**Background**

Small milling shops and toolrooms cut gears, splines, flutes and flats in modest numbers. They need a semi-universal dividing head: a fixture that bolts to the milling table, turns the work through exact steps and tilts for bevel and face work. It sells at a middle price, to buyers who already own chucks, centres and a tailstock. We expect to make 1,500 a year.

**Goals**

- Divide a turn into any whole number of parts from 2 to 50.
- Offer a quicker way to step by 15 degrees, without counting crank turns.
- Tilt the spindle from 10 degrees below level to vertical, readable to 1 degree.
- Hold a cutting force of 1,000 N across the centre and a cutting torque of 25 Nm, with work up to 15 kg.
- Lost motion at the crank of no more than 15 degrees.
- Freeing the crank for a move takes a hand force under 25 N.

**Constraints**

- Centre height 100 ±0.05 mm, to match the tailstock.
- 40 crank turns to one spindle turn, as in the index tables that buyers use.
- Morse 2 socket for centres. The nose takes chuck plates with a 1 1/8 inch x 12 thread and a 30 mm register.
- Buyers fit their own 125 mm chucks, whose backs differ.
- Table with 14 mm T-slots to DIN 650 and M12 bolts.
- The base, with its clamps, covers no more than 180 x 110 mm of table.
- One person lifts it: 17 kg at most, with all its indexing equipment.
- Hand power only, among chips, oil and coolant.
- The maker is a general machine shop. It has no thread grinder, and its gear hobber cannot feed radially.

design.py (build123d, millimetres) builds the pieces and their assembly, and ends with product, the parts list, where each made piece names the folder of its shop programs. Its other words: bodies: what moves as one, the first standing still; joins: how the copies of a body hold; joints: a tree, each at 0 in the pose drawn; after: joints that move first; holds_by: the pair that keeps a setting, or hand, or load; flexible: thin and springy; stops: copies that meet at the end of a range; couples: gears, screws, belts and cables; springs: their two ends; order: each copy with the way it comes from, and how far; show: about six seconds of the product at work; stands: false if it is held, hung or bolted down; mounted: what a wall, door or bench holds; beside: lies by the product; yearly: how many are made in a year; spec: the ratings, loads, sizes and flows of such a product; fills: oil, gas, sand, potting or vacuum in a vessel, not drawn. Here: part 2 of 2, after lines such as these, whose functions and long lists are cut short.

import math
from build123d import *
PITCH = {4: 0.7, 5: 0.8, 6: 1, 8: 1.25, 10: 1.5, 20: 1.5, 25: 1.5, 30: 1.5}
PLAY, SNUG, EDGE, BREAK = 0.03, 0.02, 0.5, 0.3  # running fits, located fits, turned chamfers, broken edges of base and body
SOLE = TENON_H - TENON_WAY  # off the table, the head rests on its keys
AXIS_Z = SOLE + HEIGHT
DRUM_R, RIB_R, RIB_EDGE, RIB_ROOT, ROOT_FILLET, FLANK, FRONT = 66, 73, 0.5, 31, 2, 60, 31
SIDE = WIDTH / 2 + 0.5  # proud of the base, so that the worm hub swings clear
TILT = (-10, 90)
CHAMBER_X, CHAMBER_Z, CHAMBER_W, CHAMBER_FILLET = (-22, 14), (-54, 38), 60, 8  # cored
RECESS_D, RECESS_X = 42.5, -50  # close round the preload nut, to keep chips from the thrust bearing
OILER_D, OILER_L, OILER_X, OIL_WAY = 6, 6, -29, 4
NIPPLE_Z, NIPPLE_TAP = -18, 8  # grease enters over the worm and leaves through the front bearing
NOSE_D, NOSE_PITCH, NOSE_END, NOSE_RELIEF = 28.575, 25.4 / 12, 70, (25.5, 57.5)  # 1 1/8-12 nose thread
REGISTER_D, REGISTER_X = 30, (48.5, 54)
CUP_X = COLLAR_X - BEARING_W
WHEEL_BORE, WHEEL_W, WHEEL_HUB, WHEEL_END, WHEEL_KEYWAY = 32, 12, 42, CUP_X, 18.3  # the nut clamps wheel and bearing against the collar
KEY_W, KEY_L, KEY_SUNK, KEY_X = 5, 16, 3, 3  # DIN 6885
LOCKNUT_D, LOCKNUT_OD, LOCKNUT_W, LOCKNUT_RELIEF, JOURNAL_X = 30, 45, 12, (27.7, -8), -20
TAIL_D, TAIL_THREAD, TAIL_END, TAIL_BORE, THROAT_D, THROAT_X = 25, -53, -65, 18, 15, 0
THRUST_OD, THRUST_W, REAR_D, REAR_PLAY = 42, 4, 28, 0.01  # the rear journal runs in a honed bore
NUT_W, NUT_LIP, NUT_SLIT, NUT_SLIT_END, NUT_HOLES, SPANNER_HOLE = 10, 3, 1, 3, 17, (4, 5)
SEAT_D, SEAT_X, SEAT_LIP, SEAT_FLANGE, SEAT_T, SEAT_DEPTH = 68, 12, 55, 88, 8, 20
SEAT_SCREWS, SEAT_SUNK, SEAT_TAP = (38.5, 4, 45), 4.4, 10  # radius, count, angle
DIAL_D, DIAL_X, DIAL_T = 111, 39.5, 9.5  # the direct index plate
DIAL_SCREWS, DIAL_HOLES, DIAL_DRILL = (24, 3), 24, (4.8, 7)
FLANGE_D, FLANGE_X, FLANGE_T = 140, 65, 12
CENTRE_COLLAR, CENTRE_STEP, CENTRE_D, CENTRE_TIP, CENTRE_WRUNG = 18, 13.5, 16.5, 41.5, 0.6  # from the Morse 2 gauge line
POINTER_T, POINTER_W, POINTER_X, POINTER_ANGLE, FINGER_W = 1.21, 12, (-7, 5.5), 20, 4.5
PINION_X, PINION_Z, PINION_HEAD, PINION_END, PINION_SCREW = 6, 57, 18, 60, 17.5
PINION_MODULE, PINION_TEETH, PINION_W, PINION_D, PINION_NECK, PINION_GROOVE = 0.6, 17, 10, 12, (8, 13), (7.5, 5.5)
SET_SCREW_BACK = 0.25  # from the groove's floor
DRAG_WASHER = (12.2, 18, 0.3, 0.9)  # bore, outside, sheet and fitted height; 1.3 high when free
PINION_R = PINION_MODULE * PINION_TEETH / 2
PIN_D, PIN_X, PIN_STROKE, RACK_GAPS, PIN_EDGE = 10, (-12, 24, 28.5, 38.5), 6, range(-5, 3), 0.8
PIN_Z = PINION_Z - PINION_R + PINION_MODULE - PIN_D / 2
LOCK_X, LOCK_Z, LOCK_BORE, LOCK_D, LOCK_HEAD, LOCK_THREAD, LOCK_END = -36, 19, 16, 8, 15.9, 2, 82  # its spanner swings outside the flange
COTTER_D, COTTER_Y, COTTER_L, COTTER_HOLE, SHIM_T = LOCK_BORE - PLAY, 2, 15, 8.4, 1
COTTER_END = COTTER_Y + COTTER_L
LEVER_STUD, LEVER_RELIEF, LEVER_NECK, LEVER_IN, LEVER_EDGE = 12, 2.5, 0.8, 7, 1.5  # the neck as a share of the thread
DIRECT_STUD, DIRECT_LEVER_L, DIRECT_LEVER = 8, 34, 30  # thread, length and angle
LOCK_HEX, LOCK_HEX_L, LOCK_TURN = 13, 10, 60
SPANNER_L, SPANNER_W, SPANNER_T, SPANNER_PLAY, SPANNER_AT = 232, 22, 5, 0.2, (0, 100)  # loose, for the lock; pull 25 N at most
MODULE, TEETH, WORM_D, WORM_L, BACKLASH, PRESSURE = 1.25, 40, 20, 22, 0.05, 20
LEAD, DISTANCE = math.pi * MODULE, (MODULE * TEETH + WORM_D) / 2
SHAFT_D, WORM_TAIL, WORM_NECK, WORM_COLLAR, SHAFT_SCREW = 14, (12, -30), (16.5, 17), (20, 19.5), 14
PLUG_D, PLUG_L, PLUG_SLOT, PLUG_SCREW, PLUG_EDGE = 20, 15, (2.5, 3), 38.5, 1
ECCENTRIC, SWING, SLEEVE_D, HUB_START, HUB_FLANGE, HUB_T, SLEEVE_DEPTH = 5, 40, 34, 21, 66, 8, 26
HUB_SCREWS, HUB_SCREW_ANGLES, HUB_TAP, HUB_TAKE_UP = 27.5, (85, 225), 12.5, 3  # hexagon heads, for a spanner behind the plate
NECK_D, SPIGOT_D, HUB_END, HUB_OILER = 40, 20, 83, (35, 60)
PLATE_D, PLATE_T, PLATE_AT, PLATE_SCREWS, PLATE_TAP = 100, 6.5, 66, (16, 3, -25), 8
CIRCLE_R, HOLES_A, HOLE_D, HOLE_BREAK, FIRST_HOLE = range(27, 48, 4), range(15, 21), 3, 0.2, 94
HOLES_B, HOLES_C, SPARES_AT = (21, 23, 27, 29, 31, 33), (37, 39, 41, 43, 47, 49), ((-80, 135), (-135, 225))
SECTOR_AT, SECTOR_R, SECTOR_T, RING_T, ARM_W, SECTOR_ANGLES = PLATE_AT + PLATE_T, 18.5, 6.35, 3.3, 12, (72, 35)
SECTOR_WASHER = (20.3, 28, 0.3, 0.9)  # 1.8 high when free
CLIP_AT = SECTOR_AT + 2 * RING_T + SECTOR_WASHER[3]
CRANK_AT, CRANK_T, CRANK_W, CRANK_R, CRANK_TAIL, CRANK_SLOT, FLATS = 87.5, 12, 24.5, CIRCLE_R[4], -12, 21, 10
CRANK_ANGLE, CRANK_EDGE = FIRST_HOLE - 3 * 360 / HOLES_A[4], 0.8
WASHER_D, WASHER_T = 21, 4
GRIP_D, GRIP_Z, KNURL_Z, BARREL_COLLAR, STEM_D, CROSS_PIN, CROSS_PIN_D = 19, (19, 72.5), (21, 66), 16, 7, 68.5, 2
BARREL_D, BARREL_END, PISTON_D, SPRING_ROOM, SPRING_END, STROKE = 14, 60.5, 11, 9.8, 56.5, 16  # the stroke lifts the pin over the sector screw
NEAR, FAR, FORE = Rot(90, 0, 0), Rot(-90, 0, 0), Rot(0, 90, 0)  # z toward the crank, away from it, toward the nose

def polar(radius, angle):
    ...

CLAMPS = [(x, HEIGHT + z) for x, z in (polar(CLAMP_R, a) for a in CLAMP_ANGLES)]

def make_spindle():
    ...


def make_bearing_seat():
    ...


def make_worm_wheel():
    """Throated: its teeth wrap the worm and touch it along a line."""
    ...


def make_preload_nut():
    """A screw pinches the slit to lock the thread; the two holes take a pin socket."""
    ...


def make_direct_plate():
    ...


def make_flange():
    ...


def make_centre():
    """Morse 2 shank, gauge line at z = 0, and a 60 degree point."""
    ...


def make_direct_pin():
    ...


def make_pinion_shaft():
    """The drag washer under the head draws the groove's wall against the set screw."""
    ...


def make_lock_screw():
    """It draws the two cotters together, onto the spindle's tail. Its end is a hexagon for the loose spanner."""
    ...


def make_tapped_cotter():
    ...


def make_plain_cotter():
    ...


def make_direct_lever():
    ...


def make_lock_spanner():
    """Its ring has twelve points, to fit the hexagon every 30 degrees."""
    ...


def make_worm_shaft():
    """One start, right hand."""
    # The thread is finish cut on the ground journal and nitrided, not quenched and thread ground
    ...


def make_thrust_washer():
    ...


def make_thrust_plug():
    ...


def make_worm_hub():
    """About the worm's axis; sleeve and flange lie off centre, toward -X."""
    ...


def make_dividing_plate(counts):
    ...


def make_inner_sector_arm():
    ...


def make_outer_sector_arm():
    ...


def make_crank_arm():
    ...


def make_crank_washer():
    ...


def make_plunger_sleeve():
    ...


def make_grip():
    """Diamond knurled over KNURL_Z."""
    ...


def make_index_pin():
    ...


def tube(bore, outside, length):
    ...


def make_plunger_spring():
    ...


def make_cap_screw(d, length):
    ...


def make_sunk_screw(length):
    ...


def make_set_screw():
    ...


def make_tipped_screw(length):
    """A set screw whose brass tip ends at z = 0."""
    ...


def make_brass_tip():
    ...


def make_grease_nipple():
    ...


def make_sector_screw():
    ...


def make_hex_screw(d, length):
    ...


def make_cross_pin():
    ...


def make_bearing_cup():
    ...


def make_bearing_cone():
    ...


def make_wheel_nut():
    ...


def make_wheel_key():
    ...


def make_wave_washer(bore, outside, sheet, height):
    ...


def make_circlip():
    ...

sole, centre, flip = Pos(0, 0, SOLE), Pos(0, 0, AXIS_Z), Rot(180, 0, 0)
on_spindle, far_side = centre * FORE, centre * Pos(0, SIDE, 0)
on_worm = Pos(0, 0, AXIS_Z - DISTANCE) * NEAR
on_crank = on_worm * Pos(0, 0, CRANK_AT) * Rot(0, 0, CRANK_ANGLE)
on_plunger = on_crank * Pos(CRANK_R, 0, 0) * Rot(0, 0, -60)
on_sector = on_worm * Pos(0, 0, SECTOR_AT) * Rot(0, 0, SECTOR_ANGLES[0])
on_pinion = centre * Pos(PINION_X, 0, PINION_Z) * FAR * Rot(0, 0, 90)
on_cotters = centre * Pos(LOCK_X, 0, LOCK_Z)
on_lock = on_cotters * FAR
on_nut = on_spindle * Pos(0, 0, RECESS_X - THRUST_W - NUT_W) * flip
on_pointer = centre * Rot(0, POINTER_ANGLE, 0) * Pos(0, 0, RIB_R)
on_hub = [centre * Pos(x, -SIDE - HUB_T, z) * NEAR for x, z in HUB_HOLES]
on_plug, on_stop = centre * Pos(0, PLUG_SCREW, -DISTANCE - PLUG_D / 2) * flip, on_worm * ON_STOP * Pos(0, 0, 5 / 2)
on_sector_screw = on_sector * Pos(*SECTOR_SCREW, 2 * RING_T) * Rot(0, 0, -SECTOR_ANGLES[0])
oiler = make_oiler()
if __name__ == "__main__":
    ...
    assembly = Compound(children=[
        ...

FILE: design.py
        on_pointer * Pos(0, 0, POINTER_T) * make_cap_screw(5, 10),  # Pointer screw
        on_spindle * make_bearing_seat(),  # Bearing seat
        *[on_spindle * at * Pos(0, 0, FRONT + SEAT_T - SEAT_SUNK) * make_cap_screw(4, 12) for at in PolarLocations(*SEAT_SCREWS)],  # Seat screw
        on_spindle * Pos(0, 0, CUP_X) * make_bearing_cup(),  # Bearing cup
        on_spindle * Pos(0, 0, CUP_X) * make_bearing_cone(),  # Bearing cone
        on_spindle * make_spindle(),  # Spindle
        on_spindle * Pos(WHEEL_BORE / 2 - KEY_SUNK, 0, KEY_X) * FORE * make_wheel_key(),  # Wheel key
        on_spindle * make_worm_wheel(),  # Worm wheel
        on_spindle * Pos(0, 0, -WHEEL_W / 2) * flip * make_wheel_nut(),  # Wheel nut
        on_spindle * Pos(0, 0, RECESS_X - 1) * tube(TAIL_D + 0.2, THRUST_OD, 1),  # Thrust race
        on_spindle * Pos(0, 0, RECESS_X - THRUST_W) * tube(TAIL_D + 0.05, THRUST_OD, THRUST_W - 1),  # Thrust cage
        on_nut * make_preload_nut(),  # Preload nut
        on_nut * Pos(NUT_HOLES, 0, 0) * make_cap_screw(4, 8),  # Pinch screw
        on_spindle * Pos(0, 0, DIAL_X) * make_direct_plate(),  # Direct plate
        *[on_spindle * at * Pos(0, 0, DIAL_X + DIAL_T - 0.12) * make_sunk_screw(14) for at in PolarLocations(*DIAL_SCREWS)],  # Direct plate screw
        on_spindle * make_flange(),  # Flange
        on_spindle * Pos(0, 0, NOSE_END - CENTRE_WRUNG) * make_centre(),  # Centre
        Pos(0, 0, PIN_Z) * on_spindle * make_direct_pin(),  # Direct pin
        on_pinion * make_pinion_shaft(),  # Pinion shaft
        on_pinion * Rot(0, 0, DIRECT_LEVER) * Pos(PINION_HEAD / 2, 0, PINION_END - LEVER_IN) * FORE * make_direct_lever(),  # Direct lever
        on_pinion * Pos(0, 0, SIDE) * make_wave_washer(*DRAG_WASHER),  # Drag washer
        centre * Pos(PINION_X + PINION_GROOVE[0] / 2 + SET_SCREW_BACK + 16, PINION_SCREW, PINION_Z) * FORE * make_set_screw(),  # Set screw
        on_cotters * Pos(0, -COTTER_Y, 0) * FAR * Rot(0, 0, -90) * make_tapped_cotter(),  # Tapped cotter
        on_cotters * Pos(0, COTTER_Y, 0) * NEAR * Rot(0, 0, 90) * make_plain_cotter(),  # Plain cotter
        on_lock * Pos(0, 0, COTTER_END) * tube(LOCK_D, 14, SHIM_T),  # Lock shim
        on_lock * make_lock_screw(),  # Lock screw
        far_side * Pos(OILER_X, 0, 0) * FAR * oiler,  # Oiler-1
        far_side * Pos(0, 0, NIPPLE_Z) * FAR * make_grease_nipple(),  # Grease nipple
        on_worm * make_worm_shaft(),  # Worm shaft
        on_worm * make_thrust_washer(),  # Thrust washer
        on_worm * Pos(0, 0, WORM_TAIL[1] - PLAY - PLUG_L) * flip * make_thrust_plug(),  # Thrust plug
        on_plug * make_tipped_screw(12),  # Plug screw
        on_plug * make_brass_tip(),  # Plug screw tip
        on_worm * make_worm_hub(),  # Worm hub
        on_worm * Rot(0, 0, HUB_OILER[0]) * Pos(NECK_D / 2, 0, HUB_OILER[1]) * FORE * oiler,  # Oiler-2
        on_stop * make_tipped_screw(10),  # Stop screw
        on_stop * make_brass_tip(),  # Stop screw tip
        *[at * tube(5.3, 10, 1) for at in on_hub],  # Hub washer
        *[at * Pos(0, 0, 1) * make_hex_screw(5, 20) for at in on_hub],  # Hub screw
        on_worm * Pos(0, 0, SECTOR_AT) * make_dividing_plate(HOLES_A),  # Dividing plate
        Pos(*SPARES_AT[0], PLATE_T) * make_dividing_plate(HOLES_B),  # Dividing plate B
        Pos(*SPARES_AT[1], PLATE_T) * make_dividing_plate(HOLES_C),  # Dividing plate C
        Pos(*SPANNER_AT, 0) * Rot(0, 0, 90) * make_lock_spanner(),  # Lock spanner
        *[on_worm * at * Pos(0, 0, SECTOR_AT - 0.12) * make_sunk_screw(12) for at in PolarLocations(*PLATE_SCREWS)],  # Plate screw
        on_sector * make_inner_sector_arm(),  # Inner sector arm
        on_worm * Pos(0, 0, SECTOR_AT + 2 * RING_T - SECTOR_T) * Rot(0, 0, SECTOR_ANGLES[1]) * make_outer_sector_arm(),  # Outer sector arm
        on_sector_screw * tube(5.3, 10, 1),  # Sector washer
        on_sector_screw * Pos(0, 0, 1) * make_sector_screw(),  # Sector screw
        on_worm * Pos(0, 0, SECTOR_AT + 2 * RING_T) * make_wave_washer(*SECTOR_WASHER),  # Wave washer
        on_worm * Pos(0, 0, CLIP_AT) * Rot(0, 0, 180) * make_circlip(),  # Circlip
        on_crank * make_crank_arm(),  # Crank arm
        on_crank * Pos(0, 0, CRANK_T) * make_crank_washer(),  # Crank washer
        on_crank * Pos(0, 0, CRANK_T + WASHER_T) * make_cap_screw(6, 16),  # Crank screw
        on_plunger * make_plunger_sleeve(),  # Plunger sleeve
        on_plunger * Pos(0, 0, CRANK_T) * make_plunger_spring(),  # Plunger spring
        on_plunger * make_index_pin(),  # Index pin
        on_plunger * make_grip(),  # Grip
        on_plunger * Pos(8, 0, CROSS_PIN) * FORE * make_cross_pin(),  # Cross pin
    ])


def made(name, material, finish, *threads):
    return {name: {"folder": name.lower().replace(" ", "_"), "material": material, "finish": finish, **({"threads": list(threads)} if threads else {})}}


def thread(male, d, start, end, pitch=None):
    return {"male": male, "d": d, "pitch": pitch or PITCH[d], "from": start, "to": end}


def axial(male, d, start, end, pitch=None):
    return thread(male, d, [0, 0, start], [0, 0, end], pitch)


def cross_thread(d, angle, head, z):
    return thread(False, d, [*polar(head / 2, angle), z], [*polar(-head / 2, angle), z])


def tipped(name, length):
    unit = f"set screw with brass tip M5 x {length}, socket 2.5"
    return {name: {"bought": unit, "material": "steel, 45H", "finish": BLACK, "threads": [axial(True, 5, 1.2, length)]},
            f"{name} tip": {"bought": unit, "material": "brass", "finish": "brass"}}


def copies(name, count):
    return [f"{name}-{k + 1}" for k in range(count)]


def put(names, way=None, travel=30, **more):
    return {"put": [n if n[0] == "@" or n[-1].isdigit() else n + "-1" for n in ([names] if isinstance(names, str) else names)],
            **({"from": way, "travel": travel} if way else {}), **more}


def plunger_at(z):
    x, up = polar(CRANK_R, CRANK_ANGLE)
    return [x, -CRANK_AT - z, AXIS_Z - DISTANCE + up]


def in_side(angle):
    """A direction in the side view, anticlockwise from +X."""
    x, z = polar(1, angle)
    return [x, 0, z]


IRON, FREE_CUTTING, C45, ALLOY = "cast iron", "free-cutting steel 11SMnPb30", "steel C45", "alloy steel 42CrMo4"
BLACK, GROUND, BRIGHT = "blackened steel", "ground steel", "bright steel"
YELLOW = "brass"
X, Y, Z, BACKWARD, OUTWARD, BELOW = [1, 0, 0], [0, 1, 0], [0, 0, 1], [-1, 0, 0], [0, -1, 0], [0, 0, -1]
TILT_AXIS, WORM_AXIS = [0, 0, AXIS_Z], [0, 0, AXIS_Z - DISTANCE]
DIRECT_TURN = math.degrees(PIN_STROKE / PINION_R)
TAPER_BEARING = {"bought": "taper roller bearing 32007, 35 x 62 x 18", "material": "bearing steel 100Cr6", "finish": GROUND}
THRUST_BEARING = {"bought": "needle thrust bearing AXK 2542 with two AS washers, 25 x 42 x 4", "material": "bearing steel 100Cr6", "finish": GROUND}
ROLL_IN = 119  # nose down by this much, the body's flat faces the cradle and the dovetail is free
CLAMP_TURN, WEDGE_BACK = 180, PITCH[10] / 2
PULLED, SLACKENED = {"plunger": STROKE}, {"clamp 1": CLAMP_TURN, "clamp 2": CLAMP_TURN, "wedge 1": WEDGE_BACK, "wedge 2": WEDGE_BACK}

product = {
    "name": "Semi-universal dividing head",
    "yearly": 1500,
    "pieces": {  # the head, its three dividing plates and the lock's spanner; tailstock and driver are left out
        **made("Base", IRON, "ground cast iron"),
        **made("Body", IRON, "ground cast iron", thread(False, PLUG_D, [0, SIDE, -DISTANCE], [0, CHAMBER_W / 2, -DISTANCE])),
        **made("Wedge", "brass C360", "brass"),
        **made("Table key", C45, BLACK),
        **made("Nameplate", "aluminium 5052-H32", "aluminium"),
        **made("Tilt index", "brass C260", "brass"),
        **made("Pointer", "stainless steel 304", "stainless steel"),
        **made("Spindle", ALLOY, GROUND, axial(True, NOSE_D, NOSE_RELIEF[1], NOSE_END, NOSE_PITCH), axial(True, TAIL_D, TAIL_END, TAIL_THREAD),
               axial(True, LOCKNUT_D, JOURNAL_X, LOCKNUT_RELIEF[1])),
        **made("Bearing seat", IRON, "turned cast iron"),
        **made("Worm wheel", "bronze CuAl10", "bronze"),
        **made("Preload nut", C45, BLACK, axial(False, TAIL_D, -NUT_W, 0)),
        **made("Direct plate", ALLOY, GROUND),
        **made("Flange", IRON, "turned cast iron", axial(False, NOSE_D, REGISTER_X[1] + 1, FLANGE_X + FLANGE_T, NOSE_PITCH)),
        **made("Centre", "bearing steel 100Cr6", GROUND),
        **made("Direct pin", ALLOY, GROUND),
        **made("Pinion shaft", ALLOY, BLACK, cross_thread(DIRECT_STUD, DIRECT_LEVER, PINION_HEAD, PINION_END - LEVER_IN)),
        **made("Lock screw", ALLOY, BLACK, axial(True, LOCK_D, -COTTER_END, LOCK_THREAD)),
        **made("Tapped cotter", "brass C360", "brass", axial(False, LOCK_D, -COTTER_L, 0)),
        **made("Plain cotter", "brass C360", "brass"),
        **made("Direct lever", FREE_CUTTING, BLACK, axial(True, DIRECT_STUD, -LEVER_STUD, -LEVER_RELIEF)),
        **made("Lock spanner", C45, BLACK),
        **made("Worm shaft", ALLOY, BRIGHT),
        **made("Thrust washer", "bronze CuSn12", "bronze"),
        **made("Thrust plug", C45, BLACK, axial(True, PLUG_D, -PLUG_L, 0)),
        **made("Worm hub", IRON, "turned cast iron"),
        **made("Dividing plate", C45, GROUND),
        **made("Dividing plate B", C45, GROUND),
        **made("Dividing plate C", C45, GROUND),
        **made("Inner sector arm", "brass C260", "brass"),
        **made("Outer sector arm", "brass C260", "brass"),
        **made("Crank arm", C45, "zinc steel"),
        **made("Crank washer", FREE_CUTTING, BLACK),
        **made("Plunger sleeve", FREE_CUTTING, BLACK),
        **made("Grip", FREE_CUTTING, BLACK),
        **made("Index pin", ALLOY, BLACK),
        **made("Plunger spring", "spring steel", BRIGHT),
        **{name: {"bought": size, "finish": BLACK} for name, size in {
            "Key screw": "ISO4762 M5x10", "Index screw": "ISO4762 M4x10", "Clamp washer": "ISO7089 M10", "Clamp bolt": "ISO4017 M10x90",
            "Pointer screw": "ISO4762 M5x10", "Seat screw": "ISO4762 M4x12", "Pinch screw": "ISO4762 M4x8", "Direct plate screw": "ISO10642 M4x14",
            "Set screw": "ISO4026 M5x16", "Hub washer": "ISO7089 M5", "Hub screw": "ISO4017 M5x20", "Plate screw": "ISO10642 M4x12",
            "Sector washer": "ISO7089 M5", "Crank screw": "ISO4762 M6x16"}.items()},
        **tipped("Plug screw", 12),
        **tipped("Stop screw", 10),
        "Grease nipple": {"bought": "grease nipple M6, DIN 71412 A, straight", "material": "zinc steel", "finish": "zinc steel", "threads": [axial(True, 6, -5.5, 0)]},
        "Sector screw": {"bought": "slotted pan head screw ISO 1580 M5 x 6", "material": "mild steel", "finish": BLACK, "threads": [axial(True, 5, 0, -6)]},
        "Bearing cup": TAPER_BEARING, "Bearing cone": TAPER_BEARING, "Thrust race": THRUST_BEARING, "Thrust cage": THRUST_BEARING,
        "Wheel nut": {"bought": "precision lock nut M30 x 1.5, 45 x 12, radial screws", "material": ALLOY, "finish": BLACK, "threads": [axial(False, LOCKNUT_D, 0, LOCKNUT_W)]},
        "Wheel key": {"bought": "parallel key DIN6885 A 5 x 5 x 16, steel C45", "material": C45, "finish": BRIGHT},
        "Drive pin": {"bought": "grooved pin 1.6 x 4, round head, steel, ISO 8746", "material": "mild steel", "finish": "zinc steel"},
        "Oiler": {"bought": "press-in ball oiler 6 x 6, DIN 3410 F", "material": "brass", "finish": "brass"},
        "Wave washer": {"bought": "wave spring washer 20 x 28 x 0.3, for 20 mm shaft, 40 N", "material": "spring steel", "finish": YELLOW, "flexible": True},
        "Drag washer": {"bought": "wave spring washer 12 x 18 x 0.3, for 12 mm shaft, 90 N", "material": "spring steel", "finish": BRIGHT, "flexible": True},
        "Lock shim": {"bought": "shim ring 8 x 14 x 1, steel, DIN 988", "material": "steel strip, cold rolled", "finish": BRIGHT},  # keeps the turning screw off the brass
        "Circlip": {"bought": "shaft circlip DIN 471 20 x 1.2, groove 19 x 1.3", "material": "spring steel", "finish": YELLOW, "flexible": True},
        "Cross pin": {"bought": "slotted spring pin ISO 8752 2 x 16, heavy duty, 2.82 kN", "material": "spring steel", "finish": BLACK, "flexible": True},
    },
    "bodies": {
        "frame": ["Base-1"],
        **{f"bolt {k}": [f"Clamp bolt-{k}"] for k in (1, 2)},
        **{f"wedge {k}": [f"Wedge-{k}"] for k in (1, 2)},
        # The cotters float in their bore, and part by 0.2 when the lock is freed
        "swivel": ["Body-1", "Pointer-1", "Pointer screw-1", "Bearing seat-1", *copies("Seat screw", 4), "Bearing cup-1", "Thrust race-1",
                   "Set screw-1", "Drag washer-1", "Tapped cotter-1", "Plain cotter-1", "Oiler-1", "Grease nipple-1", "Thrust plug-1",
                   "Plug screw-1", "Plug screw tip-1", *copies("Hub washer", 2), *copies("Hub screw", 2)],
        "spindle": ["Spindle-1", "Bearing cone-1", "Wheel key-1", "Worm wheel-1", "Wheel nut-1", "Thrust cage-1", "Preload nut-1", "Pinch screw-1",
                    "Direct plate-1", *copies("Direct plate screw", 3), "Flange-1", "Centre-1"],
        "pinion": ["Pinion shaft-1", "Direct lever-1"],
        "direct pin": ["Direct pin-1"],
        "lock": ["Lock screw-1", "Lock shim-1"],
        "hub": ["Worm hub-1", "Oiler-2", "Stop screw-1", "Stop screw tip-1", "Dividing plate-1", *copies("Plate screw", 3), "Wave washer-1", "Circlip-1"],
        "worm": ["Worm shaft-1", "Thrust washer-1", "Crank washer-1", "Crank screw-1"],
        "arm": ["Crank arm-1", "Plunger sleeve-1", "Plunger spring-1"],
        "plunger": ["Index pin-1", "Grip-1", "Cross pin-1"],
        "sector": ["Inner sector arm-1", "Sector washer-1", "Sector screw-1"],
        "outer arm": ["Outer sector arm-1"],
    },
    # The centre is only wrung into its taper, and is knocked out through the spindle
    # The direct lever, the pinion's set screw and the stop screw are also held by thread lock
    "joins": [*[[pin, "Base-1", "press"] for pin in copies("Drive pin", 4)], ["Bearing cup-1", "Bearing seat-1", "press"],
              ["Bearing cone-1", "Spindle-1", "press"], ["Centre-1", "Spindle-1", "press"], ["Oiler-1", "Body-1", "press"], ["Oiler-2", "Worm hub-1", "press"],
              ["Plunger sleeve-1", "Crank arm-1", "press"], ["Cross pin-1", "Grip-1", "press"],
              ["Cross pin-1", "Index pin-1", "press"], ["Circlip-1", "Worm hub-1", "snap"]],
    "joints": [
        # Below level the flange comes off, or the toe is strapped down, since the flange swings over the front slot's nut
        # Tilt runs over the length of its scale, and has no stop at 90; clamps and lock give their working travel, and unscrew further
        {"name": "tilt", "type": "hinge", "on": "frame", "moves": "swivel", "at": TILT_AXIS, "axis": OUTWARD, "range": TILT, "after": SLACKENED,
         "holds_by": ["Wedge-1", "Body-1"]},
        *[{"name": f"wedge {k}", "type": "slide", "on": "frame", "moves": f"wedge {k}", "at": [x, 0, SOLE + z], "axis": OUTWARD, "range": [0, WEDGE_BACK],
           "after": {f"clamp {k}": CLAMP_TURN}} for k, (x, z) in enumerate(CLAMPS, 1)],
        *[{"name": f"clamp {k}", "type": "screw", "on": f"wedge {k}", "moves": f"bolt {k}", "at": [x, 0, SOLE + z], "axis": Y, "pitch": PITCH[10],
           "range": [0, CLAMP_TURN]} for k, (x, z) in enumerate(CLAMPS, 1)],
        {"name": "spindle", "type": "hinge", "on": "swivel", "moves": "spindle", "at": TILT_AXIS, "axis": X},
        {"name": "lock", "type": "screw", "on": "swivel", "moves": "lock", "at": [LOCK_X, 0, AXIS_Z + LOCK_Z], "axis": Y, "pitch": PITCH[LOCK_D],
         "range": [0, LOCK_TURN]},
        {"name": "direct lever", "type": "hinge", "on": "swivel", "moves": "pinion", "at": [PINION_X, 0, AXIS_Z + PINION_Z], "axis": OUTWARD,
         "range": [0, DIRECT_TURN], "holds_by": ["Drag washer-1", "Pinion shaft-1"]},
        {"name": "direct pin", "type": "slide", "on": "swivel", "moves": "direct pin", "at": [0, 0, AXIS_Z + PIN_Z], "axis": X, "range": [0, PIN_STROKE]},
        # The hub screws are slackened for disengage, the crank screw for reach and the sector screw for spread; they have no joints
        {"name": "disengage", "type": "hinge", "on": "swivel", "moves": "hub", "at": [-ECCENTRIC, 0, AXIS_Z - DISTANCE], "axis": Y, "range": [0, SWING],
         "holds_by": ["Hub washer-1", "Worm hub-1"]},
        {"name": "crank", "type": "hinge", "on": "hub", "moves": "worm", "at": WORM_AXIS, "axis": Y, "after": {**PULLED, "lock": LOCK_TURN},
         "holds_by": ["Index pin-1", "Dividing plate-1"]},
        {"name": "reach", "type": "slide", "on": "worm", "moves": "arm", "at": WORM_AXIS, "axis": in_side(CRANK_ANGLE), "range": [-16, 7], "after": PULLED,
         "holds_by": ["Crank washer-1", "Crank arm-1"]},
        {"name": "plunger", "type": "slide", "on": "arm", "moves": "plunger", "at": plunger_at(0), "axis": OUTWARD, "range": [0, STROKE]},
        {"name": "sector", "type": "hinge", "on": "hub", "moves": "sector", "at": WORM_AXIS, "axis": Y, "after": PULLED, "holds_by": ["Inner sector arm-1", "Dividing plate-1"]},
        {"name": "spread", "type": "hinge", "on": "sector", "moves": "outer arm", "at": WORM_AXIS, "axis": Y, "range": [SECTOR_ANGLES[1] - SECTOR_ANGLES[0], 243],
         "after": PULLED, "holds_by": ["Sector washer-1", "Outer sector arm-1"]},
    ],
    "stops": [{"joint": "tilt", "at": TILT[0], "between": ["Flange-1", "Base-1"]}, {"joint": "lock", "at": 0, "between": ["Lock shim-1", "Plain cotter-1"]},
              {"joint": "direct pin", "at": 0, "between": ["Direct pin-1", "Body-1"]}, {"joint": "direct pin", "at": PIN_STROKE, "between": ["Direct pin-1", "Direct plate-1"]},
              {"joint": "disengage", "at": 0, "between": ["Stop screw tip-1", "Hub screw-2"]}, {"joint": "disengage", "at": SWING, "between": ["Worm hub-1", "Hub screw-1"]},
              {"joint": "plunger", "at": 0, "between": ["Grip-1", "Plunger sleeve-1"]}, {"joint": "plunger", "at": STROKE, "between": ["Index pin-1", "Plunger sleeve-1"]}],
    # With the worm disengaged, the spindle turns freely by hand for direct indexing
    "couples": [{"follows": "spindle", "drive": "crank", "ratio": -1 / TEETH, "between": ["Worm wheel-1", "Worm shaft-1"]},
                {"follows": "direct pin", "drive": "direct lever", "ratio": math.radians(PINION_R), "between": ["Direct pin-1", "Pinion shaft-1"]}],
    "springs": [{"copy": "Plunger spring-1", "from": ["plunger", plunger_at(CRANK_T)], "to": ["arm", plunger_at(SPRING_END)]}],
    "order": [
        {"group": "spindle set", "steps": [
            put("Spindle"), put(["Bearing cone", "Bearing cup"], BACKWARD, 100), put("Bearing seat", BACKWARD, 110), put("Wheel key", BELOW),
            put("Worm wheel", BACKWARD, 80), put("Wheel nut", BACKWARD, 60)]},
        {"group": "head", "steps": [
            put("Body"), put("Oiler-1", Y), put("Grease nipple", Y), put("Direct pin", X, 50), put("Tapped cotter", Y, 70), put("@spindle set", X, 110), put(copies("Seat screw", 4), X),
            put(["Thrust race", "Thrust cage"], BACKWARD), put("Preload nut", BACKWARD), put("Pinch screw", BACKWARD),
            put("Drag washer", Y), put("Pinion shaft", Y, 60), put("Set screw", X), put("Direct lever", in_side(270 - DIRECT_LEVER), 14),
            put("Plain cotter", Y, 50), put("Lock shim", Y, 40), put("Lock screw", Y, 70),
            put("Worm shaft", OUTWARD, 80, lead=LEAD, at=WORM_AXIS), put("Thrust washer", OUTWARD, 90), put("Worm hub", OUTWARD, 90),
            put(copies("Hub washer", 2), OUTWARD, 60), put(copies("Hub screw", 2), OUTWARD, 60), put("Oiler-2", in_side(HUB_OILER[0])),
            put(["Stop screw", "Stop screw tip"], in_side(HUB_SCREW_ANGLES[1] - 90)), put("Thrust plug", Y), put(["Plug screw", "Plug screw tip"], BELOW)]},
        {"group": "crank", "steps": [
            put("Crank arm"), put("Plunger sleeve", OUTWARD), put("Plunger spring", Y, 60), put("Index pin", Y, 80), put("Grip", OUTWARD, 60),
            put("Cross pin", in_side(CRANK_ANGLE - 60))]},
        put("Base"), put(copies("Table key", 2), BELOW), put(copies("Key screw", 2), BELOW), put("Nameplate", OUTWARD), put(copies("Drive pin", 4), OUTWARD),
        put("@head", in_side(180 - ROLL_IN), 150, turn={"at": TILT_AXIS, "axis": Y, "angle": ROLL_IN}), put(copies("Wedge", 2), OUTWARD, 60),
        put(copies("Clamp washer", 2), Y), put(copies("Clamp bolt", 2), Y, 100), put("Tilt index", OUTWARD), put("Index screw", Z),
        put("Direct plate", X, 40), put(copies("Direct plate screw", 3), X, 40), put("Pointer", in_side(90 - POINTER_ANGLE)), put("Pointer screw", in_side(90 - POINTER_ANGLE)),
        put("Dividing plate", OUTWARD, 40), put(copies("Plate screw", 3), OUTWARD, 40), put("Inner sector arm", OUTWARD), put("Outer sector arm", OUTWARD),
        put("Sector washer", OUTWARD), put("Sector screw", OUTWARD), put("Wave washer", OUTWARD), put("Circlip", OUTWARD), put("@crank", OUTWARD, 40),
        put("Crank washer", OUTWARD), put("Crank screw", OUTWARD), put("Flange", X), put("Centre", X, 80), put("Dividing plate B", Z), put("Dividing plate C", Z),
        put("Lock spanner", Z),
    ],
    "show": [{"move": {"lock": LOCK_TURN, **PULLED}, "seconds": 0.6}, {"move": {"crank": 1800}, "seconds": 3, "steady": True},
             {"move": {"lock": 0, "plunger": 0, **SLACKENED}, "seconds": 0.5}, {"move": {"tilt": TILT[1]}, "seconds": 1.5}, {"move": {"tilt": 0}, "seconds": 1}],
    "stands": False,
    "mounted": ["Base-1"],
    "beside": ["Dividing plate B-1", "Dividing plate C-1", "Lock spanner-1"],
    "fills": [{"in": "Body-1", "of": "bearing grease", "litres": 0.1}],
    "spec": {"grams": 15400,  # with flange, centre, all three plates and the lock's spanner
             "mates": [["Spindle-1", "MT2 socket"], ["Centre-1", "MT2 shank"], ["Spindle-1", "1 1/8-12"], ["Table key-1", "T-slot 14 key"]],
             "work": [{"drive": "crank", "by": "hand", "out": "spindle", "travel": 360 / TEETH, "newtons": 25000}],
             "loads": [{"on": "Centre-1", "newtons": 1000, "way": BELOW, "at": [NOSE_END + CENTRE_TIP - 10, 0, AXIS_Z]}, {"joint": "spindle", "newton_metres": 25}]},
}
